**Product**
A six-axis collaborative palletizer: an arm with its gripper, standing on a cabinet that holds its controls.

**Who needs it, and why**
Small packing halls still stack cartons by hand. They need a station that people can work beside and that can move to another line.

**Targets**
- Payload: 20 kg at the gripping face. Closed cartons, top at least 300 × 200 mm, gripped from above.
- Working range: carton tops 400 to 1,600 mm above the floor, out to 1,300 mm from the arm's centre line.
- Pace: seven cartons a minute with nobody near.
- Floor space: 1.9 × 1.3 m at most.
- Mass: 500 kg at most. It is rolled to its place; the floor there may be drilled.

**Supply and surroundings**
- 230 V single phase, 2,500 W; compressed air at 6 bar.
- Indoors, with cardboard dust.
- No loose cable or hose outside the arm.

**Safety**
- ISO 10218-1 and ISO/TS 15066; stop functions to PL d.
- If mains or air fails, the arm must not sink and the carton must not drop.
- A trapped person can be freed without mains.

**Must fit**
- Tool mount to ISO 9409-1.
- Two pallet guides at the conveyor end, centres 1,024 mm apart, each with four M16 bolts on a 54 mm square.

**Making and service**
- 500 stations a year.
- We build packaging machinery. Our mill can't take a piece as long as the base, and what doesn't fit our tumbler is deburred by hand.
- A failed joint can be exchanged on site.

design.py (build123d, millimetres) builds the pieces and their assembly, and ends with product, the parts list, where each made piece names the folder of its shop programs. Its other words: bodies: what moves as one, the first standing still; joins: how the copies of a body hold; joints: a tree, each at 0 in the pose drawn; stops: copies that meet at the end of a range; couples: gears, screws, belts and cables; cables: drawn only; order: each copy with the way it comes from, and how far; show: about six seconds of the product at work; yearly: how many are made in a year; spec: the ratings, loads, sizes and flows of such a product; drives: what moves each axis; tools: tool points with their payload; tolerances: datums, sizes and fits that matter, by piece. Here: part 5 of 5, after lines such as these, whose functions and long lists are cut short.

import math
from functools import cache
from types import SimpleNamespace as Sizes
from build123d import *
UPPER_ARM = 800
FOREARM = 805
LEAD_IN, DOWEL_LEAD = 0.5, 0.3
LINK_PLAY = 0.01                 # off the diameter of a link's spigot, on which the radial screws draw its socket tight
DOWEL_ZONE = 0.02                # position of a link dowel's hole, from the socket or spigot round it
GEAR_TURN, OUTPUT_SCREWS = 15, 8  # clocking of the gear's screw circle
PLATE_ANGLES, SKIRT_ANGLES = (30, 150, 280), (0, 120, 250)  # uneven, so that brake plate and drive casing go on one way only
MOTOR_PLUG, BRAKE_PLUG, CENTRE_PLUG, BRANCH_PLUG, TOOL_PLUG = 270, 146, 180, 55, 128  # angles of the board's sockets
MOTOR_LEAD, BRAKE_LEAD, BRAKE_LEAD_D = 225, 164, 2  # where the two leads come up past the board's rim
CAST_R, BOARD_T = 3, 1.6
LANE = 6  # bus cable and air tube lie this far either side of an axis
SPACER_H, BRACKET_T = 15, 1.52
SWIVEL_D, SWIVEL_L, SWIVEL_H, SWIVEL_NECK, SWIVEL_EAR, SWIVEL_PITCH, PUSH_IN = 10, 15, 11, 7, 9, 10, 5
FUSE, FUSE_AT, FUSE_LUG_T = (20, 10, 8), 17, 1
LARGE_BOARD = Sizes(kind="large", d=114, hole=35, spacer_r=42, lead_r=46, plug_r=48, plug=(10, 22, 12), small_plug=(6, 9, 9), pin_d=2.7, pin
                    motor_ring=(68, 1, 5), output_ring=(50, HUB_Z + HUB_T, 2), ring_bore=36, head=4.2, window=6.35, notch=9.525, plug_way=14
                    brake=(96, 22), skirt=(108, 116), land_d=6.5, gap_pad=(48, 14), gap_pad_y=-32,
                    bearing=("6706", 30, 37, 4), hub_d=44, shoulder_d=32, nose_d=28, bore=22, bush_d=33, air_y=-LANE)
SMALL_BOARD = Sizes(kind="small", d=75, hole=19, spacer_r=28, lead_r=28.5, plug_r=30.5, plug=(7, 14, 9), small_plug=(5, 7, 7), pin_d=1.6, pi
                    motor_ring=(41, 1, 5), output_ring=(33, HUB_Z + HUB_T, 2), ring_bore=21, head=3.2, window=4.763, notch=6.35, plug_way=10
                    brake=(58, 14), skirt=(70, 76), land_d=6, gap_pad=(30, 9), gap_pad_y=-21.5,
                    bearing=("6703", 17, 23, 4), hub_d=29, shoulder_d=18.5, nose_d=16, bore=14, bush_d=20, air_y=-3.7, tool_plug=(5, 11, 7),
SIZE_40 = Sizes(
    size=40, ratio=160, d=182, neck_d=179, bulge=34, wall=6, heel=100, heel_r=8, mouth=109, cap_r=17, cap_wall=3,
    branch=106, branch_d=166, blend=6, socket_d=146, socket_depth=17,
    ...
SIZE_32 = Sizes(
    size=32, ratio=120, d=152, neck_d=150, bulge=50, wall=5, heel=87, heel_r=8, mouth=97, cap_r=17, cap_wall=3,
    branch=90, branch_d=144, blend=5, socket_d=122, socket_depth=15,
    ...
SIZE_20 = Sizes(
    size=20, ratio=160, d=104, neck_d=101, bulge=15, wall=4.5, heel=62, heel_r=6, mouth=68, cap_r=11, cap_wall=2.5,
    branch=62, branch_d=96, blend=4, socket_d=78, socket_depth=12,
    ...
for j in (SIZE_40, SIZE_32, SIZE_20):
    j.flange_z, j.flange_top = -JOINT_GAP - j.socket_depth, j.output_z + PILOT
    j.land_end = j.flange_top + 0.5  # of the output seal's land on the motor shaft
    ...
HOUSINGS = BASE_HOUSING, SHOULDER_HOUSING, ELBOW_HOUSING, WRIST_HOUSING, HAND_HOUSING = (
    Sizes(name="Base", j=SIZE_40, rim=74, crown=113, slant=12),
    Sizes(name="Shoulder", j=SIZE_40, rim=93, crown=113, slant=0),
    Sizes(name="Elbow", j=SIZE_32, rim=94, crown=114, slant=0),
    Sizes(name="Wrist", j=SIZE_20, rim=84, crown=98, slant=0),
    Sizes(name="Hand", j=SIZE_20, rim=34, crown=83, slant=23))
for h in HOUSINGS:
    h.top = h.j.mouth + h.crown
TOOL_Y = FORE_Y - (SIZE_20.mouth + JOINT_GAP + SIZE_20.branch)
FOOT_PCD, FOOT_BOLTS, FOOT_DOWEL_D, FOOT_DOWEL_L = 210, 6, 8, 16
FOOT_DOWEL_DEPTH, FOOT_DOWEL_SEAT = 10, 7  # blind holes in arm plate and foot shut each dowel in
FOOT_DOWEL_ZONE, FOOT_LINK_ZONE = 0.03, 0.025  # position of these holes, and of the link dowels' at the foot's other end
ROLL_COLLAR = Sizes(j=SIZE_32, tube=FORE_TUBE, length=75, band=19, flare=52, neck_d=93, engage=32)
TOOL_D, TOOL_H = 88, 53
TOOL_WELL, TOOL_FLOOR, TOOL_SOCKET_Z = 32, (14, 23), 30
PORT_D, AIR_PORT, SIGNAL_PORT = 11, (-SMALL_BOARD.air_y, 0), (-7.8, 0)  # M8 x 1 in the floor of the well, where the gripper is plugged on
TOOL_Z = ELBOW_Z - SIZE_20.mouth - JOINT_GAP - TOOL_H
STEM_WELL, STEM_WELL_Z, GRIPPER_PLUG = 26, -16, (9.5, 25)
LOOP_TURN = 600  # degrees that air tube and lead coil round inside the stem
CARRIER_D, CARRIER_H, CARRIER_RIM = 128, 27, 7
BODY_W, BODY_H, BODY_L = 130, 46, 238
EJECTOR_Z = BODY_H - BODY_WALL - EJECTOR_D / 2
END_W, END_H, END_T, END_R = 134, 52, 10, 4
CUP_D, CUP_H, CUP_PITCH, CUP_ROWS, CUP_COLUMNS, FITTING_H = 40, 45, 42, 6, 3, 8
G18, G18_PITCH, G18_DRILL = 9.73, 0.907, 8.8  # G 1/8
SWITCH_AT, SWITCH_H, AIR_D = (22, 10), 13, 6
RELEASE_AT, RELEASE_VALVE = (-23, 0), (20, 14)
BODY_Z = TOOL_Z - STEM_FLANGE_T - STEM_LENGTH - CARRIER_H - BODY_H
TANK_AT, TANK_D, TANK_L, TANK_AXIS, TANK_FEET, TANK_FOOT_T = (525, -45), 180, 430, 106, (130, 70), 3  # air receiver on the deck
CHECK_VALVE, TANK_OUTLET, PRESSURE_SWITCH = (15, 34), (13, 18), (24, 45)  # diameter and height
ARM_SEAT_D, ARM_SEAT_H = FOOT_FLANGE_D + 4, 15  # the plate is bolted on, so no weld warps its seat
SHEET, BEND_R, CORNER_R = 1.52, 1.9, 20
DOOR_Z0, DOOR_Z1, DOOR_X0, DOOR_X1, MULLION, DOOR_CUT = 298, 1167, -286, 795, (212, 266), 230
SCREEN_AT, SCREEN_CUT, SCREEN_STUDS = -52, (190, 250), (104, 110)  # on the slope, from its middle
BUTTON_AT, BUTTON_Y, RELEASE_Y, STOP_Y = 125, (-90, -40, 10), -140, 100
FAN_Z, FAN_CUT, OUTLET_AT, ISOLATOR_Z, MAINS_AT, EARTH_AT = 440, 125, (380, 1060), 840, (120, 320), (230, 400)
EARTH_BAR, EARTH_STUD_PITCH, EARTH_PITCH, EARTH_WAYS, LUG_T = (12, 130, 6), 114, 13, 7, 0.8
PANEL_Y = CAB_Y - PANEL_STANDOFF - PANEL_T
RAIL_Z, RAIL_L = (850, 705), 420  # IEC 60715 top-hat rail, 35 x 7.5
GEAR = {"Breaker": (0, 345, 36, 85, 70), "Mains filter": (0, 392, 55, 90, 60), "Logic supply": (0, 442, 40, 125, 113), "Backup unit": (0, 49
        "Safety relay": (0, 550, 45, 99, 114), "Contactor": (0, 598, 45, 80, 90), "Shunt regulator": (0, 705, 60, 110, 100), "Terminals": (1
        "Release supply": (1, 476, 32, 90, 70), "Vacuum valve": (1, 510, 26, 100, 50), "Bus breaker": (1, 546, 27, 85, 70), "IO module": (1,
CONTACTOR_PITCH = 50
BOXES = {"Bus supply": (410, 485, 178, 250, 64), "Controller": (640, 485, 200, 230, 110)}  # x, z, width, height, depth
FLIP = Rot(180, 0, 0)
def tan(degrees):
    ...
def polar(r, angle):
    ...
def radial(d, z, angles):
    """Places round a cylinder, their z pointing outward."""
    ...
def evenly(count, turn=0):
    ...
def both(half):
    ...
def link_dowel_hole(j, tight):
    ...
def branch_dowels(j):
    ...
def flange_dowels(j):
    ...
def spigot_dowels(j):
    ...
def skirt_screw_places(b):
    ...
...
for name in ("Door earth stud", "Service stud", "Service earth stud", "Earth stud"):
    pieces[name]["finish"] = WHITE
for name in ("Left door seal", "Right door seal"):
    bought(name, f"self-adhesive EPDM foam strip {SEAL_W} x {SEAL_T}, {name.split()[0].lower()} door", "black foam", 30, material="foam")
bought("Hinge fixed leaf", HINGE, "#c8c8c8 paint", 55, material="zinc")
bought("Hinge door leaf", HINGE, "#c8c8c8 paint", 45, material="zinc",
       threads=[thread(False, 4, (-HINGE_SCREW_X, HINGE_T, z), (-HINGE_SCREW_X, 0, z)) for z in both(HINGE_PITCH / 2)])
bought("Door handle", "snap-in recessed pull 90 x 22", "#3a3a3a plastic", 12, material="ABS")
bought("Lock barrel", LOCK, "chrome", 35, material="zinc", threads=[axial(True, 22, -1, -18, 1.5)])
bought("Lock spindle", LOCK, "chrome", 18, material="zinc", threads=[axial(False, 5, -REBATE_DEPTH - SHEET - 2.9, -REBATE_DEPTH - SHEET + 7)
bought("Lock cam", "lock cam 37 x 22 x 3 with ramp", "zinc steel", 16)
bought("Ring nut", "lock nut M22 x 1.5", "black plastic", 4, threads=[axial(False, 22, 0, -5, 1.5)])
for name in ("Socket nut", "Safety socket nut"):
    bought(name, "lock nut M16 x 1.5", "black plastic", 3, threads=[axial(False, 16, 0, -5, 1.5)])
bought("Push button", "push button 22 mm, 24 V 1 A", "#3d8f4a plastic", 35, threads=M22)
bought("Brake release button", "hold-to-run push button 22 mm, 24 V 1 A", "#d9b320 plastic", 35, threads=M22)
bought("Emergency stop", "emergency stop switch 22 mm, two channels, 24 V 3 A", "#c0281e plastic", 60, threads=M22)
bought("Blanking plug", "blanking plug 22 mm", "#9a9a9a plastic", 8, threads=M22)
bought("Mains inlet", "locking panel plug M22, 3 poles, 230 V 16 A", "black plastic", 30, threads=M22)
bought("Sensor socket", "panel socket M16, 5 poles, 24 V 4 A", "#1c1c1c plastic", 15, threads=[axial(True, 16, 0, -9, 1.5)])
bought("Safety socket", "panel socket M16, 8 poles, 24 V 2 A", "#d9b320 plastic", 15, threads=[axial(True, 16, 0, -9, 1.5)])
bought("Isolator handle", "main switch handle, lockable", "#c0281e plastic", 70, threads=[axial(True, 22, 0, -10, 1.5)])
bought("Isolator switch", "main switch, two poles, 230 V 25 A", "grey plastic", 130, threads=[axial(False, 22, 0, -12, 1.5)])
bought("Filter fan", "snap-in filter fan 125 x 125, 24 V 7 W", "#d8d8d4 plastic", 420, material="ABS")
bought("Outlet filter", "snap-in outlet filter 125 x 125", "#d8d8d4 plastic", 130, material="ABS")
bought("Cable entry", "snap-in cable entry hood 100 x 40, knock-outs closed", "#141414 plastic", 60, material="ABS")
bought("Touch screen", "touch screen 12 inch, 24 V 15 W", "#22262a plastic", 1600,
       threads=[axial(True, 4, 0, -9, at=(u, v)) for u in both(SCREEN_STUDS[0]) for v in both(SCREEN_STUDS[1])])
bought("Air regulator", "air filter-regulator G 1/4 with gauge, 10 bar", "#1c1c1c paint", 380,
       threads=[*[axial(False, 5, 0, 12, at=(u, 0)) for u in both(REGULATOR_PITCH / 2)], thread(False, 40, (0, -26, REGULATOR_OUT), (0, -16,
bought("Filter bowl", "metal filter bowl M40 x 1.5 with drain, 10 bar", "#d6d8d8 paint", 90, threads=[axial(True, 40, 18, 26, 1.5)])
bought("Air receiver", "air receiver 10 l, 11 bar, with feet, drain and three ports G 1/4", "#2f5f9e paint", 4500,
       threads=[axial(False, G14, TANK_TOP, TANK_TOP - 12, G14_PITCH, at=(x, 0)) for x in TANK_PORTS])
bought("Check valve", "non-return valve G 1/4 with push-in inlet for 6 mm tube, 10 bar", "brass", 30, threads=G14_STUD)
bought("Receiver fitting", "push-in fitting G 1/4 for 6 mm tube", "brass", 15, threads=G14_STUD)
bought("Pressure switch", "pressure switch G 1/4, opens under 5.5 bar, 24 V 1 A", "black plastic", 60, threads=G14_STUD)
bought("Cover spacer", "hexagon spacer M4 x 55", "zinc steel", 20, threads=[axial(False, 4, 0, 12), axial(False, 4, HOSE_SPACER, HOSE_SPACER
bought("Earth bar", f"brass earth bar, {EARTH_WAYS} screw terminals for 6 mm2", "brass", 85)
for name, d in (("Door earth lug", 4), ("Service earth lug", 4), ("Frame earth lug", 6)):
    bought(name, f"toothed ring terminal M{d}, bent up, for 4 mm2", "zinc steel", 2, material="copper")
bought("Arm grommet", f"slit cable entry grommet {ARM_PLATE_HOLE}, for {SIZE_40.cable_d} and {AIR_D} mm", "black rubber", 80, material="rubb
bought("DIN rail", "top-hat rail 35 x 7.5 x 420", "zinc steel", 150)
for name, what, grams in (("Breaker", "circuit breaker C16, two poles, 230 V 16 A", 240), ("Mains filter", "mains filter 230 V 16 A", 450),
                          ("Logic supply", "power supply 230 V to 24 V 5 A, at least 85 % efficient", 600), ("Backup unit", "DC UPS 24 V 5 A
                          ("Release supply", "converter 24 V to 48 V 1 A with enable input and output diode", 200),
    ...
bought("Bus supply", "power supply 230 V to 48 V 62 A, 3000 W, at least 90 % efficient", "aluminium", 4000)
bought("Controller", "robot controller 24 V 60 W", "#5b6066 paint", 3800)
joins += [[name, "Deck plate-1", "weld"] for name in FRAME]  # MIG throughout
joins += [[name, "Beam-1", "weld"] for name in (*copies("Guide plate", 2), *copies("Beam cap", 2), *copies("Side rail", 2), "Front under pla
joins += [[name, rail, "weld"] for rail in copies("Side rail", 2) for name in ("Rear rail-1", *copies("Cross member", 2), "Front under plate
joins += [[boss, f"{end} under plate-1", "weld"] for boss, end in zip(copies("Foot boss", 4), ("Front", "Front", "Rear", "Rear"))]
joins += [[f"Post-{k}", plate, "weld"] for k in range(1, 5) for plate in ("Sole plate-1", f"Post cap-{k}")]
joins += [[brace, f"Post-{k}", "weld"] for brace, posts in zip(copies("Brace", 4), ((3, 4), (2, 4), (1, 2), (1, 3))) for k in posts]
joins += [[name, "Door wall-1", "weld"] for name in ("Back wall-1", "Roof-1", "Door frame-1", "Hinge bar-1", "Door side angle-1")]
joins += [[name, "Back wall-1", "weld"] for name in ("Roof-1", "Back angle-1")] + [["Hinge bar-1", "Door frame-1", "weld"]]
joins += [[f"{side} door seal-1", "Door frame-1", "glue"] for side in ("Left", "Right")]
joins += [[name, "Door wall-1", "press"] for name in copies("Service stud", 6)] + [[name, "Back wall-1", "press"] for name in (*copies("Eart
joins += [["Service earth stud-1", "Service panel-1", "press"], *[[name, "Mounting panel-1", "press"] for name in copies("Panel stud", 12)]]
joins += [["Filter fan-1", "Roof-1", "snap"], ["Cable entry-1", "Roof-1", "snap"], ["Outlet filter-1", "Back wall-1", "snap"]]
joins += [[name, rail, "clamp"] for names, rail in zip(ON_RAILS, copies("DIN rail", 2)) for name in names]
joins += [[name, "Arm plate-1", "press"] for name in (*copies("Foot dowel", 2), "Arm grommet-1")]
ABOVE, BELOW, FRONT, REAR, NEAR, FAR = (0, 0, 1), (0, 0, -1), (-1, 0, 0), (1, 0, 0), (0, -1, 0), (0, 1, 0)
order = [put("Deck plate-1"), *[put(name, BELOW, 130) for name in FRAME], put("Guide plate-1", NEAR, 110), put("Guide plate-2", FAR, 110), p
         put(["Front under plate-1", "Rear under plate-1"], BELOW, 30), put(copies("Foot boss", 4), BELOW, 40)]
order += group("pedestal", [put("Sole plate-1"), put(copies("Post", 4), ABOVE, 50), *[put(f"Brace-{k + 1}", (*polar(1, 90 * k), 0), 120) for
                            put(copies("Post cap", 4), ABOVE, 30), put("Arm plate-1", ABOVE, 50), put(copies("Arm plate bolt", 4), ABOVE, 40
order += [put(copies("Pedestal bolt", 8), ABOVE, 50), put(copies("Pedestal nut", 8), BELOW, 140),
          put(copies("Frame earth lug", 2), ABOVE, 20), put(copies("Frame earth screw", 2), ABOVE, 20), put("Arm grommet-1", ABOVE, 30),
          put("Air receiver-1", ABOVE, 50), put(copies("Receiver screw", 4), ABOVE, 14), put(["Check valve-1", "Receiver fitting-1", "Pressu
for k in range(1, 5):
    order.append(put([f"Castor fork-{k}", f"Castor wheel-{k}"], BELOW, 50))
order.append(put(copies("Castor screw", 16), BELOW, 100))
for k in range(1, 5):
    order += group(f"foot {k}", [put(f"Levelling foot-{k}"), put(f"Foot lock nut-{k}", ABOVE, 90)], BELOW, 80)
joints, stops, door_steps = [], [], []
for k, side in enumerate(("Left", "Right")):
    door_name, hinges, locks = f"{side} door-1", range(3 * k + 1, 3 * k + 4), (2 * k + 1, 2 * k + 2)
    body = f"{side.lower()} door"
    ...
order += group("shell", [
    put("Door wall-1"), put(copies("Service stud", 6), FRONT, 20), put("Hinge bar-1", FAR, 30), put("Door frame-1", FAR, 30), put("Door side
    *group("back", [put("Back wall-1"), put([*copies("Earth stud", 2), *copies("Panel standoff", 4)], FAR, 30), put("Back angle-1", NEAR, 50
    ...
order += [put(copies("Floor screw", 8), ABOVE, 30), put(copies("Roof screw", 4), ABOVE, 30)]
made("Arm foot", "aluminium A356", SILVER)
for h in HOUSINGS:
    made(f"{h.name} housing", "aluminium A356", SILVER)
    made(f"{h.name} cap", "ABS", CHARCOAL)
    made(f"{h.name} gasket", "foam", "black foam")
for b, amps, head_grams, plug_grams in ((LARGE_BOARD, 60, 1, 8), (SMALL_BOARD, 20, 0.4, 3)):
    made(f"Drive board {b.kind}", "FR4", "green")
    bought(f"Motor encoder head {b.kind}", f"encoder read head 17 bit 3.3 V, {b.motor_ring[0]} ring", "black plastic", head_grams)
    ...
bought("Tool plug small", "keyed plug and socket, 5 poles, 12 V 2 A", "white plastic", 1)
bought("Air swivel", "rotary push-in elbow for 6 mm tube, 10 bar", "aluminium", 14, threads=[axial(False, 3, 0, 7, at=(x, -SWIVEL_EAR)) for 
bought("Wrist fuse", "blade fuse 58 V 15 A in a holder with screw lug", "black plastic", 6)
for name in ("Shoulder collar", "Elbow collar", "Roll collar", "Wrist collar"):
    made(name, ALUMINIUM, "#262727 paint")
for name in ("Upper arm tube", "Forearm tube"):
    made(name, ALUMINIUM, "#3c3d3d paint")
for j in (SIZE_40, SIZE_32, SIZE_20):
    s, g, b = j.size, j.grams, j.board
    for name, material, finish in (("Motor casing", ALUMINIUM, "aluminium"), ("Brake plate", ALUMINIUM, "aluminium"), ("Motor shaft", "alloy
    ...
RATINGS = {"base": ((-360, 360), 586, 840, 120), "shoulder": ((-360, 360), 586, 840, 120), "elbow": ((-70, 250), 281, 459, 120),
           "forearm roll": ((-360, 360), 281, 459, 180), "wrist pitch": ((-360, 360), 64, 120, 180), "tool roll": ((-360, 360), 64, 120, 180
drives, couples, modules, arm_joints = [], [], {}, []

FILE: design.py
for a in AXES:
    j, seat, rotor = a.j, a.plane.location, f"{a.name} rotor"
    inward, outward = way(seat), way(seat, BELOW)
    inner, outer, clips, cap_screws = mine(a, "Bearing inner ring", 2), mine(a, "Bearing outer ring", 2), mine(a, "Circlip", 2), copies("Cap screw", 4, 4 * AXES.index(a) + 1)
    on_the_board = [with_board(a, name)[0] for name in ("Motor encoder head", "Output encoder head", "Motor plug", "Brake plug")] + with_board(a, "Bus plug", 2)
    on_the_board += with_board(a, "Tool plug") if j.board is SMALL_BOARD else []
    drive_casing_copy, pad, bush, bracket, hub_inner, hub_outer = (with_board(a, name)[0] for name in (
        "Drive casing", "Gap pad", "Edge bush", "Swivel bracket", "Hub bearing inner ring", "Hub bearing outer ring"))
    skirt_screws, screws_of_swivel, screws_of_board = with_board(a, "Skirt screw", 3), with_board(a, "Swivel screw", 2), mine(a, "Board screw", 3)
    swivel_copy, fuse = f"Air swivel-{AXES.index(a) + 1}", ["Wrist fuse-1"] * (a is J4)
    bodies[a.housing_on] += [shell(a, "housing"), shell(a, "gasket"), shell(a, "cap"), board_of(a), *on_the_board, *outer, *cap_screws, *mine(a, "Gear screw", j.gear_screws),
                             *[one(a, name) for name in ("Motor casing", "Casing dowel", "Brake plate", "Output bearing", "Flexspline", "Hat O-ring", "Stator", "Wave spring", "Lip seal", "Dust seal", "Brake")],
                             *[copy for name, count in (("Board spacer", 2), ("Holding screw", 2), ("Brake screw", 3), ("Plate screw", 3)) for copy in mine(a, name, count)],
                             drive_casing_copy, pad, hub_outer, bracket, swivel_copy, *skirt_screws, *screws_of_swivel, *screws_of_board, *fuse]
    bodies[a.output_on] += [*[one(a, name) for name in ("Circular spline", "Spline O-ring", "Output flange", "Output seal", "Cable tube", "Encoder hub", "Hub screw", "Output encoder ring")],
                            hub_inner, bush, *mine(a, "Output screw", OUTPUT_SCREWS), *mine(a, "Link dowel", 2)]
    bodies[rotor] = [*[one(a, name) for name in ("Motor shaft", "Rotor", "Wave generator", "Brake disc", "Motor encoder ring", "Ring screw")], *inner, *clips]
    shaft, casing, tube, flange, hub = (one(a, name) for name in ("Motor shaft", "Motor casing", "Cable tube", "Output flange", "Encoder hub"))
    # Of each plug and socket, drawn as one piece, only the socket is soldered
    joins += [[one(a, "Stator"), casing, "glue"], [one(a, "Rotor"), shaft, "glue"], [one(a, "Output encoder ring"), hub, "glue"], [pad, drive_casing_copy, "glue"],
              *[[name, flange, "press"] for name in (tube, one(a, "Output seal"), *mine(a, "Link dowel", 2))], *[[name, hub, "press"] for name in (hub_inner, bush)],
              *[[one(a, name), casing, "press"] for name in ("Lip seal", "Casing dowel")], [one(a, "Dust seal"), shell(a, "housing"), "press"],
              *[[name, shaft, "press"] for name in inner], *[[name, shaft, "snap"] for name in clips], *[[name, board_of(a), "solder"] for name in on_the_board]]
    # The first two housings turn round their outputs; from the elbow on, the output turns.
    parent, child = (a.output_on, a.housing_on) if a in (J1, J2) else (a.housing_on, a.output_on)
    span, rated, peak, speed = RATINGS[a.name]
    line = {"type": "hinge", "at": numbers(a.plane.origin), "axis": [abs(v) for v in inward]}
    arm_joints += [{"name": a.name, "on": parent, "moves": child, "range": list(span), **line}, {"name": rotor, "on": a.housing_on, "moves": rotor, **line}]
    couples.append({"follows": rotor, "drive": a.name, "ratio": (j.ratio + 1) * (-1 if a in (J1, J2) else 1), "between": [one(a, "Wave generator"), one(a, "Circular spline")], "unit": True})
    drives.append({"joint": a.name, "by": [one(a, "Stator"), one(a, "Rotor")], "rated": rated, "peak": peak, "speed": speed, "brake": True})
    reach = a.h.top
    sideways = way(seat, REAR)
    # Both bearings are pressed on the loose shaft, by their inner rings; the outer rings then slide into casing and brake plate.
    cartridge_steps = [
        put(casing), put(one(a, "Casing dowel"), inward, reach), put(one(a, "Lip seal"), outward, 20), put(one(a, "Stator"), inward, reach),
        *group(f"{a.name} shaft", [put(shaft), put([inner[0], outer[0]], outward, reach), put(one(a, "Rotor"), inward, reach), put([inner[1], outer[1]], inward, reach)], inward, reach),
        *group(f"{a.name} plate", [put(one(a, "Brake plate")), put(one(a, "Wave spring"), outward, 30)], inward, reach),
        *each(mine(a, "Plate screw", 3), [seat * p for p in radial(j.casing_d, 0, PLATE_ANGLES)]),
        put([one(a, "Brake"), one(a, "Brake disc")], inward, 60), put(mine(a, "Brake screw", 3), inward, 60), put(clips[1], inward, 60),
        put(one(a, "Motor encoder ring"), inward, 30), put(one(a, "Ring screw"), sideways, 60), put(one(a, "Wave generator"), outward, 40), put(clips[0], outward, 30),
        *group(f"{a.name} gear", [put([one(a, name) for name in ("Flexspline", "Output bearing", "Circular spline")]), put(one(a, "Hat O-ring"), inward, 10),
                                  put(one(a, "Spline O-ring"), outward, 10)], outward, 60), put(mine(a, "Holding screw", 2), outward, 60),
        *group(f"{a.name} output", [put(flange), put(tube, inward, 30), put(one(a, "Output seal"), inward, reach), put(mine(a, "Link dowel", 2), outward, 20)], outward, reach),
        put(mine(a, "Output screw", OUTPUT_SCREWS), outward, 40),
        *group(f"{a.name} hub", [put(hub), put(one(a, "Output encoder ring"), inward, 30), put([hub_inner, hub_outer], inward, 30)], inward, 30), put(one(a, "Hub screw"), sideways, 60),
        put(drive_casing_copy, inward, 70), *each(skirt_screws, [seat * p for p in skirt_screw_places(j.board)]), put(pad, inward, 20),
        *group(f"{a.name} board", [put(board_of(a)), put(on_the_board[:2], outward, 20), put(on_the_board[2:], inward, 20)], inward, 40),
        put([screws_of_board[0], *mine(a, "Board spacer", 2), bush], inward, 30),
        *group(f"{a.name} swivel", [put(bracket), put(swivel_copy, inward, 20), put(screws_of_swivel, outward, 20)], inward, 30),
        *[put(name, inward, 20) for name in fuse], put(screws_of_board[1:], inward, 30)]
    modules[a.name] = [put(shell(a, "housing")), *group(f"{a.name} cartridge", cartridge_steps, outward, reach),
                       put(mine(a, "Gear screw", j.gear_screws), outward, 90), put(one(a, "Dust seal"), outward, 40)]
    a.closing = [put(shell(a, "gasket"), inward, 100), put(shell(a, "cap"), inward, 100), put(cap_screws, inward, 100)]


def link_screws(j, k):
    count = j.link_screws
    return copies(f"Link screw {j.size}", count, count * k + 1), LINK_SCREWS[j.size][count * k:count * (k + 1)]


def collar_dowels(j):
    return copies(f"Link dowel {j.size}", 2, 5)


def link(name, tube, first, second, k, toward):
    """A tube bonded into its two collars; the screws clock them."""
    screws = copies(tube.replace("tube-1", "screw"), 8)
    joins.extend([[tube, first, "glue"], [tube, second, "glue"]])
    dowels = [put(collar_dowels(c.j), way(place, BELOW), 20) for c, place in COLLARS[2 * k:2 * k + 2] if c is not ROLL_COLLAR]
    return group(name, [put(first), put(tube, toward, 60), put(second, toward, 60), *each(screws, TUBE_SCREWS_AT[8 * k:]), *dowels], toward, 50)


def module(a, toward):
    return group(f"{a.name} joint", modules[a.name], toward, 50)


joins += [[name, f"{collar_name} collar-1", "press"] for collar_name, j in (("Shoulder", SIZE_40), ("Elbow", SIZE_32), ("Wrist", SIZE_20)) for name in collar_dowels(j)]
bodies["upper arm"] += collar_dowels(SIZE_40) + collar_dowels(SIZE_32)
bodies["forearm"] += collar_dowels(SIZE_20)
bodies["turret"] += link_screws(SIZE_40, 0)[0]
bodies["upper arm"] += ["Shoulder collar-1", "Upper arm tube-1", "Elbow collar-1", *copies("Upper arm screw", 8), *link_screws(SIZE_40, 1)[0], *link_screws(SIZE_32, 0)[0]]
bodies["elbow link"] += link_screws(SIZE_32, 1)[0]
bodies["forearm"] += ["Roll collar-1", "Forearm tube-1", "Wrist collar-1", *copies("Forearm screw", 8), *link_screws(SIZE_32, 2)[0], *link_screws(SIZE_20, 0)[0]]
bodies["hand"] += link_screws(SIZE_20, 1)[0]
order += [put("Arm foot-1", ABOVE, 50), put(copies("Foot bolt", FOOT_BOLTS), ABOVE, 130),
          *module(J1, ABOVE), *each(copies("Foot screw", SIZE_40.link_screws), FOOT_SCREWS),
          *module(J2, NEAR), *each(*link_screws(SIZE_40, 0)),
          *link("upper link", "Upper arm tube-1", "Shoulder collar-1", "Elbow collar-1", 0, ABOVE), *each(*link_screws(SIZE_40, 1)),
          *module(J3, ABOVE), *each(*link_screws(SIZE_32, 0)),
          *module(J4, FAR), *each(*link_screws(SIZE_32, 1)),
          *link("fore link", "Forearm tube-1", "Roll collar-1", "Wrist collar-1", 1, FRONT), *each(*link_screws(SIZE_32, 2)),
          *module(J5, FRONT), *each(*link_screws(SIZE_20, 0)),
          *module(J6, NEAR), *each(*link_screws(SIZE_20, 1)),
          *[step for a in AXES for step in a.closing]]  # cables and air tube are drawn in as each joint goes on

# tool flange and gripper
for name in ("Tool flange", "Stem flange", "Stem", "Carrier"):
    made(name, ALUMINIUM, "#d4d4d2 paint")
made("Vacuum body", "aluminium 6063-T6", "#dcd9d2 paint")
made("End plate", ALUMINIUM, "#a32424 paint")
made("End gasket", "rubber NBR", "black rubber")
bought("Tool socket", "panel socket M8, 3 poles, 12 V 2 A", "zinc steel", 5, threads=[axial(True, 8, 0, -11, 1)])
bought("Gripper socket", "panel socket M8, 4 poles, 12 V 2 A", "zinc steel", 5, threads=[axial(True, 8, 0, -11, 1), axial(True, 8, 2, 6, 1)])
bought("Gripper plug", "cable plug M8 with screw sleeve, 4 poles, 12 V 2 A", "black plastic", 6, threads=[axial(False, 8, 0, 4, 1)])
bought("Flange fitting", "push-in fitting M8 x 1 with inside hexagon, for 6 mm tube", "brass", 7, threads=[axial(True, 8, 0, -4, 1)])
bought("Release valve", "2/2 solenoid valve G 1/8 for vacuum, normally closed, 3 mm seat, 12 V 2 W", "black plastic", 25, threads=[axial(True, G18, 0, -4, G18_PITCH)])
bought("Ejector", "multistage vacuum ejector cartridge 22 x 104 with O-rings, non-return valve and silencer, 4 to 6 bar, 75 l/min", "#4a1d1d plastic", 40)
bought("Air fitting", "push-in fitting G 1/8 for 6 mm tube", "brass", 10, threads=[axial(True, G18, 0, -4, G18_PITCH)])
bought("Vacuum switch", "vacuum sensor and switch M5 with plug, 12 to 24 V, 1 to 5 V out", "black plastic", 8, threads=[axial(True, 5, 0, -4)])
bought("Cup valve", "cup fitting G 1/8 with self-closing ball valve", "aluminium", 7, threads=[axial(True, G18, 0, 6, G18_PITCH)])
bought("Suction cup", "bellows suction cup 40, 2.5 folds", "#1c4fb8 rubber", 15, material="silicone")
CUPS = CUP_ROWS * CUP_COLUMNS
bodies["tool"] += ["Tool flange-1", "Tool socket-1", "Tool dowel-1", "Stem flange-1", "Stem-1", "Carrier-1", "Vacuum body-1", "Air fitting-1", "Vacuum switch-1",
                   "Gripper socket-1", "Gripper plug-1", "Release valve-1", *copies("Flange fitting", 2),
                   *[copy for name, count in (("Tool flange screw", 8), ("Stem flange screw", 4), ("Stem screw", 8), ("Carrier screw", 4), ("End gasket", 2), ("End plate", 2),
                                              ("End screw", 8), ("Ejector", 2), ("Cup valve", CUPS), ("Suction cup", CUPS)) for copy in copies(name, count)]]
joins += [["Tool dowel-1", "Tool flange-1", "press"], ["Stem-1", "Stem flange-1", "glue"], *[[f"Suction cup-{k}", f"Cup valve-{k}", "press"] for k in range(1, CUPS + 1)]]
ends = [step for k, side in ((1, NEAR), (2, FAR)) for step in (put(f"End gasket-{k}", side, 20), put(f"Ejector-{k}", side, 130), put(f"End plate-{k}", side, 30),
                                                                put(copies("End screw", 4, 4 * k - 3), side, 30))]
# The gripper is built on the bench. Its tube and lead are plugged on the body before the carrier covers them, and hang out of the stem;
# they are plugged on the tool flange before its four screws go in.
order += [*group("flange", [put("Tool flange-1"), put("Tool socket-1", FAR, 30), put(["Tool dowel-1", "Gripper socket-1", "Flange fitting-1"], BELOW, 30),
                            put("Flange fitting-2", ABOVE, 40)], BELOW, 40), *each(copies("Tool flange screw", 8), TOOL_SCREWS), put("Gripper plug-1", BELOW, 30),
          *group("gripper", [put("Vacuum body-1"), *ends, put(copies("Cup valve", CUPS), BELOW, 20), put(copies("Suction cup", CUPS), BELOW, 30),
                             put(["Air fitting-1", "Vacuum switch-1", "Release valve-1"], ABOVE, 20), put("Carrier-1", ABOVE, 40), put(copies("Carrier screw", 4), ABOVE, 60),
                             *group("stem", [put("Stem flange-1"), put("Stem-1", BELOW, 40), *each(copies("Stem screw", 4, 5), STEM_SCREWS[4:])], ABOVE, 40),
                             *each(copies("Stem screw", 4), STEM_SCREWS)], BELOW, 50),
          *[put(name, path=[[0, 0, -40], [*polar(150, a), 0]]) for name, a in zip(copies("Stem flange screw", 4), evenly(4, 45))]]


def stretch(body, place, corners, r):
    """Points and directions along straight runs between corners, joined by bends of radius r."""
    spots = [(place * Pos(tuple(corner))).position for corner in corners]
    runs = [(b - a).normalized() for a, b in zip(spots, spots[1:])]
    marks = [(spots[0], runs[0])]
    for here, back, ahead in zip(spots[1:], runs, runs[1:]):
        angle, pivot = back.get_angle(ahead), Axis((0, 0, 0), back.cross(ahead))
        inward, steps = pivot.direction.cross(back) * r, math.ceil(angle / 25)
        centre = here - back * r * tan(angle / 2) + inward
        marks += [(centre - inward.rotate(pivot, angle * k / steps), back.rotate(pivot, angle * k / steps)) for k in range(steps + 1)]
    marks.append((spots[-1], runs[-1]))
    return [[body, numbers(p), numbers(v)] for k, (p, v) in enumerate(marks) if k == 0 or (p - marks[k - 1][0]).length > 0.5]


def passing(body, place, point, heading=ABOVE):
    return [[body, numbers((place * Pos(point)).position), way(place, heading)]]


def backward(points):
    return [[body, p, [0.0 - v for v in heading]] for body, p, heading in points[::-1]]


def cable(d, finish, *stretches):
    cables.append({"d": d, "finish": finish, "through": [point for points in stretches for point in points]})


def plug_top(j):
    return j.board_z + BOARD_T + j.board.plug[2]


def lane(a, d):
    """The bus cable lies on one side of the joint's middle plane, and the air tube on the other."""
    return min(LANE, (a.j.board.bore - d) / 2 - 0.3)


def up_the_tube(a, x, y):
    """A quarter turn out of line in the middle of the hollow shaft leaves slack for the twist."""
    turn = -1 if a is J5 else 1
    return passing(a.output_on, a.plane.location, (turn * y, -turn * x, a.j.tube_end / 2))


def over_to_plug(a, x, y, end, top):
    r = math.dist((x, y), end) / 2
    return up_the_tube(a, x, y) + stretch(a.housing_on, a.plane.location, [(x, y, a.j.tube_end), (x, y, top + r), (*end, top + r), (*end, top)], r)


def centre_way(a, d):
    """Up the cable tube and over to the board's bus socket away from the branch."""
    return over_to_plug(a, 0, lane(a, d), polar(a.j.board.plug_r, CENTRE_PLUG), plug_top(a.j))


def tool_way(x):
    """Up the last cable tube to the tool plug."""
    b = J6.j.board
    return over_to_plug(J6, x, 4, polar(b.tool_r, TOOL_PLUG - 1.5 * x), J6.j.board_z + BOARD_T + b.tool_plug[2])


def out_of_branch(a, y, top):
    return [(a.j.way_r, y, top), (a.j.way_r, y, a.j.mouth), (a.j.branch + 8, y, a.j.mouth)]


def side_way(a, d):
    """From the board's bus socket on the branch's side down between casing and housing, and out through the branch."""
    j, r = a.j, 3.1 * d
    start, top = polar(j.board.plug_r, BRANCH_PLUG), plug_top(j) + r
    return stretch(a.housing_on, a.plane.location, [(*start, plug_top(j)), (*start, top), *out_of_branch(a, lane(a, d), top)], r)


def to_swivel(a):
    """Up the cable tube and into the swivel's collet."""
    y, end = a.j.board.air_y, a.j.board_z + BOARD_T + SPACER_H + BRACKET_T - SWIVEL_NECK + PUSH_IN
    return up_the_tube(a, 0, y) + stretch(a.housing_on, a.plane.location, [(0, y, a.j.tube_end), (0, y, end)], 0)


def from_swivel(a):
    """Over the board and out through the branch."""
    y, top = a.j.board.air_y, a.j.board_z + BOARD_T + SPACER_H + BRACKET_T + SWIVEL_H / 2
    return stretch(a.housing_on, a.plane.location, [(SWIVEL_L - PUSH_IN, y, top), *out_of_branch(a, y, top)], 3.2 * AIR_D)


def service_loop(start, end, turn, swell, steps=30):
    """Coils down the stem between two places (r, z), so that the line can be drawn out to be plugged."""
    def spot(t):
        eased = t * t * (3 - 2 * t)
        r = start[0] + (end[0] - start[0]) * eased + swell * math.sin(math.pi * t) ** 2
        return Vector(*polar(r, turn + LOOP_TURN * eased), start[1] + (end[1] - start[1]) * t)
    return [point for t in (k / steps for k in range(steps + 1)) for point in passing("tool", TOOL_AT, spot(t), (spot(t + 1e-4) - spot(t - 1e-4)).normalized())]


def out_of_flange(a, x, y):
    return passing(a.output_on, a.plane.location, (x, y, a.j.flange_z), BELOW)


def up_the_arm(side):
    return passing("upper arm", branch_of(J2), (0, 20 * side, UPPER_ARM / 3))


def on_gear(name, u=0, v=0, shift=0):
    """A terminal on the front of a unit of the mounting panel."""
    if name in BOXES:
        x, z, _, height, depth = BOXES[name]
        return on(PANEL_FACE, x + u, z + height / 2 - 20 + v, depth)
    return on_rail(name, shift) * Pos(u, v, GEAR[name][4])


def tip(place, length=0):
    return (place * Pos(0, 0, length)).position


def behind(place, depth):
    """The back of a fitting that goes through the sheet."""
    return place * Pos(0, 0, -depth) * FLIP


def wire(d, finish, start, end, depth, *corners, out=40):
    """From a terminal on the panel out to the loom, depth in front of it, and by the corners to another."""
    loom = lambda place: Vector(place.position.X, PANEL_Y - depth, place.position.Z)
    cable(d, finish, stretch("cabinet", HERE, [tip(start), loom(start), *corners, tip(end, out) if corners else loom(end), tip(end)], 3.2 * d))


# Rails
#   230 V 16 A  mains inlet, main switch, breaker, filter; from there the logic supply, and by the terminals the bus supply.
#   Earth       inlet to the earth bar on the shell; from terminals of their own to panel and supplies, deck, pedestal with arm, service panel and each door.
#   48 V 62 A   bus supply, electronic 60 A breaker, both contactors in series, shunt regulator, terminals; with the controller's CAN pair up the arm, board to board.
#               As far as the forearm roll joint cores (6 mm2), plugs and boards bear 60 A. There a 15 A fuse guards the wrist's cores (1.5 mm2), plugs and boards.
#               The controller holds the bus to 42 A at most, which keeps the station within 2500 W. The last board's free bus plug holds the terminator.
#   48 V 1 A    release supply to the terminals, behind the contactors, only while the release button is held: enough for the boards and one brake, too little for a motor.
#   24 V 5 A    logic supply, by the backup unit and its battery, to safety relay, controller, release supply and I/O module; screen from the controller;
#               fan, valve, pressure switch, buttons and sensor sockets from the I/O module.
#   12 V, 3.3 V made on each drive board from the 48 V.
# Each joint: motor (rated and peak: size 40 36 and 50 A, size 32 22 and 36 A, wrists 7 and 12 A) on its board's bridge by the motor lead, brake on its board's switch
#   by the brake lead, motor and output encoder heads soldered to the board. From the last board's tool plug: 12 V and an input to the tool socket;
#   12 V, the vacuum switch's input and the release valve's output to the gripper socket.
# The safety relay takes the emergency stop, the two safety sockets (a scanner or light curtain, and a second stop outside the arm's sweep), the contactors'
#   mirror contacts, and from the CAN pair both encoders and the current of each joint. It holds the arm to collaborative speed and force unless the scanner's field is free.
#   Until measured contact forces stay within ISO/TS 15066, it stops the arm instead as soon as that field isn't free.
#   On a stop it tells the controller, by the I/O module, to halt the arm, and half a second later drops both contactors; without 48 V the brakes close.
#   The valves stay as they are, so a carton stays held.
# After a stop or a mains failure, the release button opens the brake that is chosen on the screen; its motor's windings are shorted, so the link moves slowly.
# Air, 6 bar: regulator, check valve, receiver, valve, then from joint to joint with a swivel in each, tool flange, and the two ejectors, which get 4 bar.
#   If the supply fails the pressure switch has the carton set down, for which the receiver lasts 6 s. If a tube fails, the ejectors' non-return valves shut the vacuum in.
#   To let go, the valve shuts and the release valve opens.
# In the arm the bus is loose cores in a braid, which bears the twist; each is drawn as one round cable, and ties are left out
cables = []
GREY, ORANGE, EARTH, AIR, LEAD = "grey plastic", "#d9701a plastic", "#6aa32a plastic", "#3c8fd8 plastic", "black rubber"
for a in AXES:
    j, b = a.j, a.j.board
    # Each lead comes up through its notches in drive casing and board, and loops down into its plug.
    for d, (r, angle, _), low_r, z0, sway, socket, height in zip((j.lead_d, BRAKE_LEAD_D), lead_notches(b), (b.lead_r, j.brake[0] / 2 - 3), (sum(j.stator[2:]) + j.winding, j.brake_back),
                                                                 ((17, 6), (14, 4)), (MOTOR_PLUG, BRAKE_PLUG), (b.plug[2], b.small_plug[2])):
        low, notch, end, top = polar(low_r, angle), polar(r, angle), polar(b.lead_r, socket), j.board_z + BOARD_T + height
        loop = math.dist(notch, end) / 2
        cable(d, LEAD, stretch(a.housing_on, a.plane.location, [(*low, z0), (*low, j.board_z - sway[0]), (*notch, j.board_z - sway[1]), (*notch, j.board_z + 1)], 3.1 * d),
              stretch(a.housing_on, a.plane.location, [(*notch, j.board_z + 3), (*notch, top + loop), (*end, top + loop), (*end, top)], loop))
BUS_D, WRIST_D, SIGNAL_D = SIZE_40.cable_d, SIZE_20.cable_d, 3.5
RISER_Z = 1000  # where the arm's cable and tube pass between the posts


def riser(start, depth, lift, x, d):
    """From the panel between the posts and up through the arm plate."""
    p = tip(start)
    corners = [p, (p.X, PANEL_Y - depth, p.Z), (p.X, PANEL_Y - depth, RISER_Z + lift), (x, 0, RISER_Z + lift), (x, 0, J1.plane.origin.Z + J1.j.flange_z)]
    return stretch("cabinet", HERE, corners, 4 * d)


cable(BUS_D, ORANGE, riser(on_gear("Terminals", -42), 150, 40, lane(J1, BUS_D), BUS_D), centre_way(J1, BUS_D))
cable(BUS_D, ORANGE, side_way(J1, BUS_D), centre_way(J2, BUS_D))
cable(BUS_D, ORANGE, side_way(J2, BUS_D), up_the_arm(1), backward(side_way(J3, BUS_D)))
cable(BUS_D, ORANGE, backward(centre_way(J3, BUS_D)), backward(side_way(J4, BUS_D)))
FUSE_IN, FUSE_OUT = ((J4.plane.location.inverse() * FUSE_PLACE * Pos(FUSE_AT + x, 0, FUSE[2])).position for x in (-6, 5))
J4_PLUG = Vector(*polar(LARGE_BOARD.plug_r, CENTRE_PLUG), plug_top(J4.j))
OVER_FUSE = Vector(0, 0, math.dist(tuple(J4_PLUG)[:2], tuple(FUSE_IN)[:2]) / 2)
cable(WRIST_D, ORANGE, stretch(J4.housing_on, J4.plane.location, [J4_PLUG, Vector(J4_PLUG.X, J4_PLUG.Y, FUSE_IN.Z) + OVER_FUSE, FUSE_IN + OVER_FUSE, FUSE_IN], OVER_FUSE.Z))
cable(WRIST_D, ORANGE, backward(over_to_plug(J4, 0, lane(J4, WRIST_D), (FUSE_OUT.X, FUSE_OUT.Y), FUSE_OUT.Z)), out_of_flange(J4, 0, lane(J4, WRIST_D)), backward(side_way(J5, WRIST_D)))
cable(WRIST_D, ORANGE, backward(centre_way(J5, WRIST_D)), backward(side_way(J6, WRIST_D)))
cable(SIGNAL_D, LEAD, backward(tool_way(2.4)), stretch("tool", TOOL_AT, [(-4, 2.4, TOOL_H - 4), (-4, 2.4, TOOL_SOCKET_Z), (0, TOOL_D / 2 - 11, TOOL_SOCKET_Z)], 3.2 * SIGNAL_D))
cable(SIGNAL_D, LEAD, backward(tool_way(-2.4)),
      stretch("tool", TOOL_AT, [(-4, -2.4, TOOL_H - 4), (-4, -2.4, TOOL_H - 14), (*SIGNAL_PORT, TOOL_FLOOR[1] + 7), (*SIGNAL_PORT, TOOL_FLOOR[0] + 11)], 3.2 * SIGNAL_D))
LOOP_END, LEAD_R = BODY_Z + BODY_H - TOOL_Z + CARRIER_H, 8
BY_FITTING = polar(LEAD_R, 180 + LOOP_TURN)
cable(SIGNAL_D, LEAD, service_loop((-SIGNAL_PORT[0], TOOL_FLOOR[0] - 2 - GRIPPER_PLUG[1]), (LEAD_R, LOOP_END + 4), 180, 5),
      stretch("tool", CARRIER_AT, [(*BY_FITTING, CARRIER_H), (*BY_FITTING, SWITCH_H / 2 + 5), (SWITCH_AT[0] - 6, SWITCH_AT[1] - 1, SWITCH_H / 2 + 2)], 3.2 * SIGNAL_D))
cable(2.5, LEAD, stretch("tool", CARRIER_AT, [(SWITCH_AT[0] - 4, SWITCH_AT[1] + 4.5, 8), (0, 24, 8), (RELEASE_AT[0] + 7, RELEASE_AT[1] + 7, 8)], 8))
cable(AIR_D, AIR, riser(on_gear("Vacuum valve", 0, 12), 190, 0, LARGE_BOARD.air_y, AIR_D), to_swivel(J1))
cable(AIR_D, AIR, from_swivel(J1), to_swivel(J2))
cable(AIR_D, AIR, from_swivel(J2), up_the_arm(-1), backward(from_swivel(J3)))
cable(AIR_D, AIR, backward(to_swivel(J3)), backward(from_swivel(J4)))
cable(AIR_D, AIR, backward(to_swivel(J4)), out_of_flange(J4, 0, LARGE_BOARD.air_y), backward(from_swivel(J5)))
cable(AIR_D, AIR, backward(to_swivel(J5)), backward(from_swivel(J6)))
cable(AIR_D, AIR, backward(to_swivel(J6)), stretch("tool", TOOL_AT, [(*AIR_PORT, TOOL_H - 4), (*AIR_PORT, TOOL_FLOOR[1] + 14 - PUSH_IN)], 0))
cable(AIR_D, AIR, passing("tool", TOOL_AT, (*AIR_PORT, TOOL_FLOOR[0] - 14 + PUSH_IN), BELOW), service_loop((AIR_PORT[0], -4), (0, LOOP_END - 6), 0, 11), passing("tool", CARRIER_AT, (0, 0, 8), BELOW))
TANK_IN, TANK_OUT, TANK_SWITCH = (place * Pos(0, 0, height - depth) for place, (_, height), depth in zip(TANK_PORTS_AT, (CHECK_VALVE, TANK_OUTLET, PRESSURE_SWITCH), (PUSH_IN, PUSH_IN, 0)))
AIR_IN, AIR_Z = behind(REGULATOR_AT, 12), RAIL_Z[1] - 12
cable(AIR_D, AIR, stretch("cabinet", HERE, [tip(AIR_IN), tip(AIR_IN, 60), (-200, 0, AIR_Z), (tip(TANK_IN).X, TANK_AT[1], AIR_Z), tip(TANK_IN)], 3.2 * AIR_D))
cable(AIR_D, AIR, stretch("cabinet", HERE, [tip(TANK_OUT), (tip(TANK_OUT).X, TANK_AT[1], AIR_Z), tip(on_gear("Vacuum valve", 0, -12))], 3.2 * AIR_D))
wire(3, LEAD, on_gear("IO module", -45, -16), TANK_SWITCH, 100, (585, 0, 610))

INLET, SWITCH = behind(INLET_AT, 24), behind(ISOLATOR_AT, 60 + SHEET)
cable(7, GREY, stretch("cabinet", HERE, [tip(INLET), tip(INLET, 30), (790, -20, 360), (770, -12, ISOLATOR_Z - 10), tip(SWITCH * Pos(12, 10))], 23))
wire(7, GREY, on_gear("Breaker", 0, 12), SWITCH * Pos(-12, -10), 215, (740, PANEL_Y - 215, RAIL_Z[0] + 12), out=35)

for d, finish, start, end, depth in (
        (6, GREY, on_gear("Breaker", 0, -12), on_gear("Mains filter", -8, -12), 100), (6, GREY, on_gear("Mains filter", 14, -12), on_gear("Terminals", 10, 8), 100),
        (6, GREY, on_gear("Mains filter", 0, 12), on_gear("Logic supply", 0, 12), 135), (7, GREY, on_gear("Terminals", -10, -8), on_gear("Bus supply", -40), 95),
        (10, ORANGE, on_gear("Bus supply", 70), on_gear("Bus breaker", 0, -14), 110), (10, ORANGE, on_gear("Bus breaker", 0, 14), on_gear("Contactor", -12, -12), 235),
        (10, ORANGE, on_gear("Contactor", -12, 12), on_gear("Contactor", 12, 12, CONTACTOR_PITCH), 125),
        (10, ORANGE, on_gear("Contactor", 12, -12, CONTACTOR_PITCH), on_gear("Shunt regulator", 22, -12), 135), (10, ORANGE, on_gear("Shunt regulator", -12, 12), on_gear("Terminals", 45, 8), 200),
        (4, LEAD, on_gear("Logic supply", 4, -4), on_gear("Backup unit", -20, -4), 130), (4, LEAD, on_gear("Backup unit", 12, -4), on_gear("Safety relay", -14, -4), 130),
        (4, LEAD, on_gear("Backup unit", -8, -16), on_gear("Controller", -90), 250), (4, LEAD, on_gear("Backup unit", 20, -16), on_gear("IO module", -55, 12), 175),
        (4, LEAD, on_gear("Backup unit", -22, -16), on_gear("Release supply", -6, 14), 130), (4, ORANGE, on_gear("Release supply", -8, -12), on_gear("Terminals", 40, -12), 85),
        (4, LEAD, on_gear("Safety relay", 14, 18), on_gear("Contactor", 10, 0), 150), (4, LEAD, on_gear("Safety relay", 14, 4), on_gear("Contactor", -10, 4, CONTACTOR_PITCH), 165),
        (5, LEAD, on_gear("Controller", 0), on_gear("IO module", 0, -12), 135), (5, LEAD, on_gear("Controller", -40), on_gear("Terminals", 25, -8), 145),
        (3, LEAD, on_gear("IO module", -60, -4), on_gear("Vacuum valve", 6, 0), 80), (4, LEAD, on_gear("Safety relay", 14, -17), on_gear("IO module", -30, 14), 155),
        (4, LEAD, on_gear("Safety relay", -14, -17), on_gear("Terminals", 26, 10), 160)):
    wire(d, finish, start, end, depth)
wire(5, LEAD, on_gear("Safety relay", -14, 16), behind(STOP_AT, 48), 135, (GEAR["Safety relay"][1] - 14, PANEL_Y - 135, 950))
for k, place in enumerate(SAFETY_SOCKETS_AT):
    wire(5, LEAD, on_gear("Safety relay", 0, 4 - 8 * k), behind(place, 20), 295 - 15 * k, (770 + 15 * k, -125 + 15 * k, 700))
wire(3, LEAD, on_gear("Release supply", 6, 4), behind(RELEASE_BUTTON_AT, 42), PANEL_Y - RELEASE_Y, (740, RELEASE_Y, 770), out=50)
wire(5, LEAD, on_gear("Controller", 80), behind(on(CONSOLE, SCREEN_AT, -60), 34), 240, (690, PANEL_Y - 240, 990))
for k, place in enumerate(BUTTONS):
    wire(3, LEAD, on_gear("IO module", 60 - 10 * k, 12), behind(place, 42), PANEL_Y - BUTTON_Y[k], (760, BUTTON_Y[k], 770), out=50)
wire(3, LEAD, on_gear("IO module", 55, -12), behind(on(REAR_END, 52, FAN_Z + 52), 60), 125, (770, 52, 640), out=25)
for k, place in enumerate(SOCKETS_AT):
    wire(5, LEAD, on_gear("IO module", -20 - 15 * k, -12 + 6 * k), behind(place, 20), 160 + 30 * k, (150, -20 * k, 560 - 60 * k), (-200, -20 * k, 560 - 60 * k))
WAYS = sorted((EARTH_BAR_AT * Pos(0, EARTH_PITCH * (k - EARTH_WAYS // 2), EARTH_BAR[2] + 4) for k in range(EARTH_WAYS)), key=lambda place: place.position.Z)
DECK_LUG, SOLE_LUG = (place * lug_barrel(6) for place in FRAME_LUGS)
for start, out, corners, end, lead in ((WAYS[0], 30, [(330, 135, 290), (700, 126, 290)], INLET * Pos(0, 6), 60), (WAYS[1], 80, [], DECK_LUG, 50), (WAYS[2], 150, [], SOLE_LUG, 60),
                                       (WAYS[3], 215, [], SERVICE_LUG * lug_barrel(4), 60)):
    cable(4, EARTH, stretch("cabinet", HERE, [tip(start), tip(start, out), *corners, tip(end, lead), tip(end)], 13))
wire(4, EARTH, on_gear("Terminals", -30, -8), WAYS[6], 80, (260, PANEL_Y - 80, 600), out=30)
for body, start, place, side in zip(("left door", "right door"), WAYS[4:6], DOOR_LUGS, both(1)):
    end, x = place * lug_barrel(4), sum(MULLION) / 2
    cable(4, EARTH, stretch("cabinet", HERE, [tip(start), tip(start, 100), (x + 30 * side, -20, 560), (x + 70 * side, -90, 560), (x + 87 * side, -90, 500)], 13),  # slack for the door's swing
          stretch(body, HERE, [tip(end, 25), tip(end)], 0))


# ---------------------------------------------------------------- tolerances
def placed(points, zone):
    return [{"at": numbers(point), "size": "H7", "position": zone} for point in points]


def dowelled(j, holes, tight, zone=DOWEL_ZONE, socket="H8"):
    """A link's two dowel holes are placed from the face that they stand in (A) and from its spigot or socket (B)."""
    (d, _, depth), (_, _, r, spread), (first, second) = link_dowel_hole(j, tight), j.link_dowel, holes
    chord, normal = (tip(first) - tip(second)).normalized(), Axis((0, 0, 0), way(first, BELOW if tight else ABOVE))
    outward = chord.rotate(normal, 90 - spread)
    face = tip(first) - outward * (d / 2 + 2 * DOWEL_LEAD)
    register = tip(first, -depth / 2 if tight else depth / 2) + outward * ((j.socket_d - LINK_PLAY * tight) / 2 - r)
    return {"datums": [numbers(face), numbers(register)],
            "features": [{"at": numbers(register), "size": "js6" if tight else socket}, *placed([tip(hole, -depth / 2) for hole in holes], zone)]}


tolerances = {"Arm foot": dowelled(SIZE_40, foot_link_dowels(), False, FOOT_LINK_ZONE, "H7"), "Roll collar": dowelled(SIZE_32, roll_collar_dowels(), False),
              "Tool flange": dowelled(SIZE_20, tool_link_dowels(), False),
              **{f"{h.name} housing": dowelled(h.j, branch_dowels(h.j), False, socket="H6" if h.j is SIZE_20 else "H8") for h in HOUSINGS}}
for name, j in (("Shoulder", SIZE_40), ("Elbow", SIZE_32), ("Wrist", SIZE_20)):
    tolerances |= {f"Output flange {j.size}": dowelled(j, flange_dowels(j), True), f"{name} collar": dowelled(j, spigot_dowels(j), True)}
tolerances["Arm foot"]["features"] += placed([(x, y, FOOT_DOWEL_SEAT / 2) for x, y in foot_dowels()], FOOT_DOWEL_ZONE)
tolerances["Arm plate"] = {"features": placed([(x, y, ARM_SEAT_H - FOOT_DOWEL_DEPTH / 2) for x, y in foot_dowels()], FOOT_DOWEL_ZONE)}

show = [{"move": {"shoulder": -35, "elbow": -5, "wrist pitch": 40, "tool roll": -180}, "seconds": 1.4},
        {"move": {"shoulder": -10, "elbow": 25, "wrist pitch": -15}, "seconds": 0.7},
        {"move": {"base": 90, "forearm roll": 30, "tool roll": 0}, "seconds": 1.3},
        {"move": {"shoulder": -55, "elbow": -15, "forearm roll": 0, "wrist pitch": 70, "tool roll": 180}, "seconds": 1.3},
        {"move": {"base": 0, "shoulder": 0, "elbow": 0, "wrist pitch": 0, "tool roll": 0}, "seconds": 1.5}]

product = {
    "name": "Six-axis collaborative palletizer on a cabinet base", "yearly": 500, "pieces": pieces, "bodies": bodies, "joins": joins,
    "joints": arm_joints + joints, "stops": stops, "couples": couples, "drives": drives,
    "tools": [{"on": "Vacuum body-1", "at": [-FOREARM, TOOL_Y, BODY_Z - FITTING_H - CUP_H], "payload_kg": 20}],
    "cables": cables, "order": order, "show": show, "tolerances": tolerances,
    "spec": {"grams": 380000, "volts": 230, "watts": 2500,
             "flows": [{"of": "air", "bar": 6, "bore": 2, "in": numbers(tip(CARRIER_AT, 10)), "out": numbers(tip(BODY_ENDS[0] * Pos(0, EJECTOR_Z), END_T - 1))}]}}
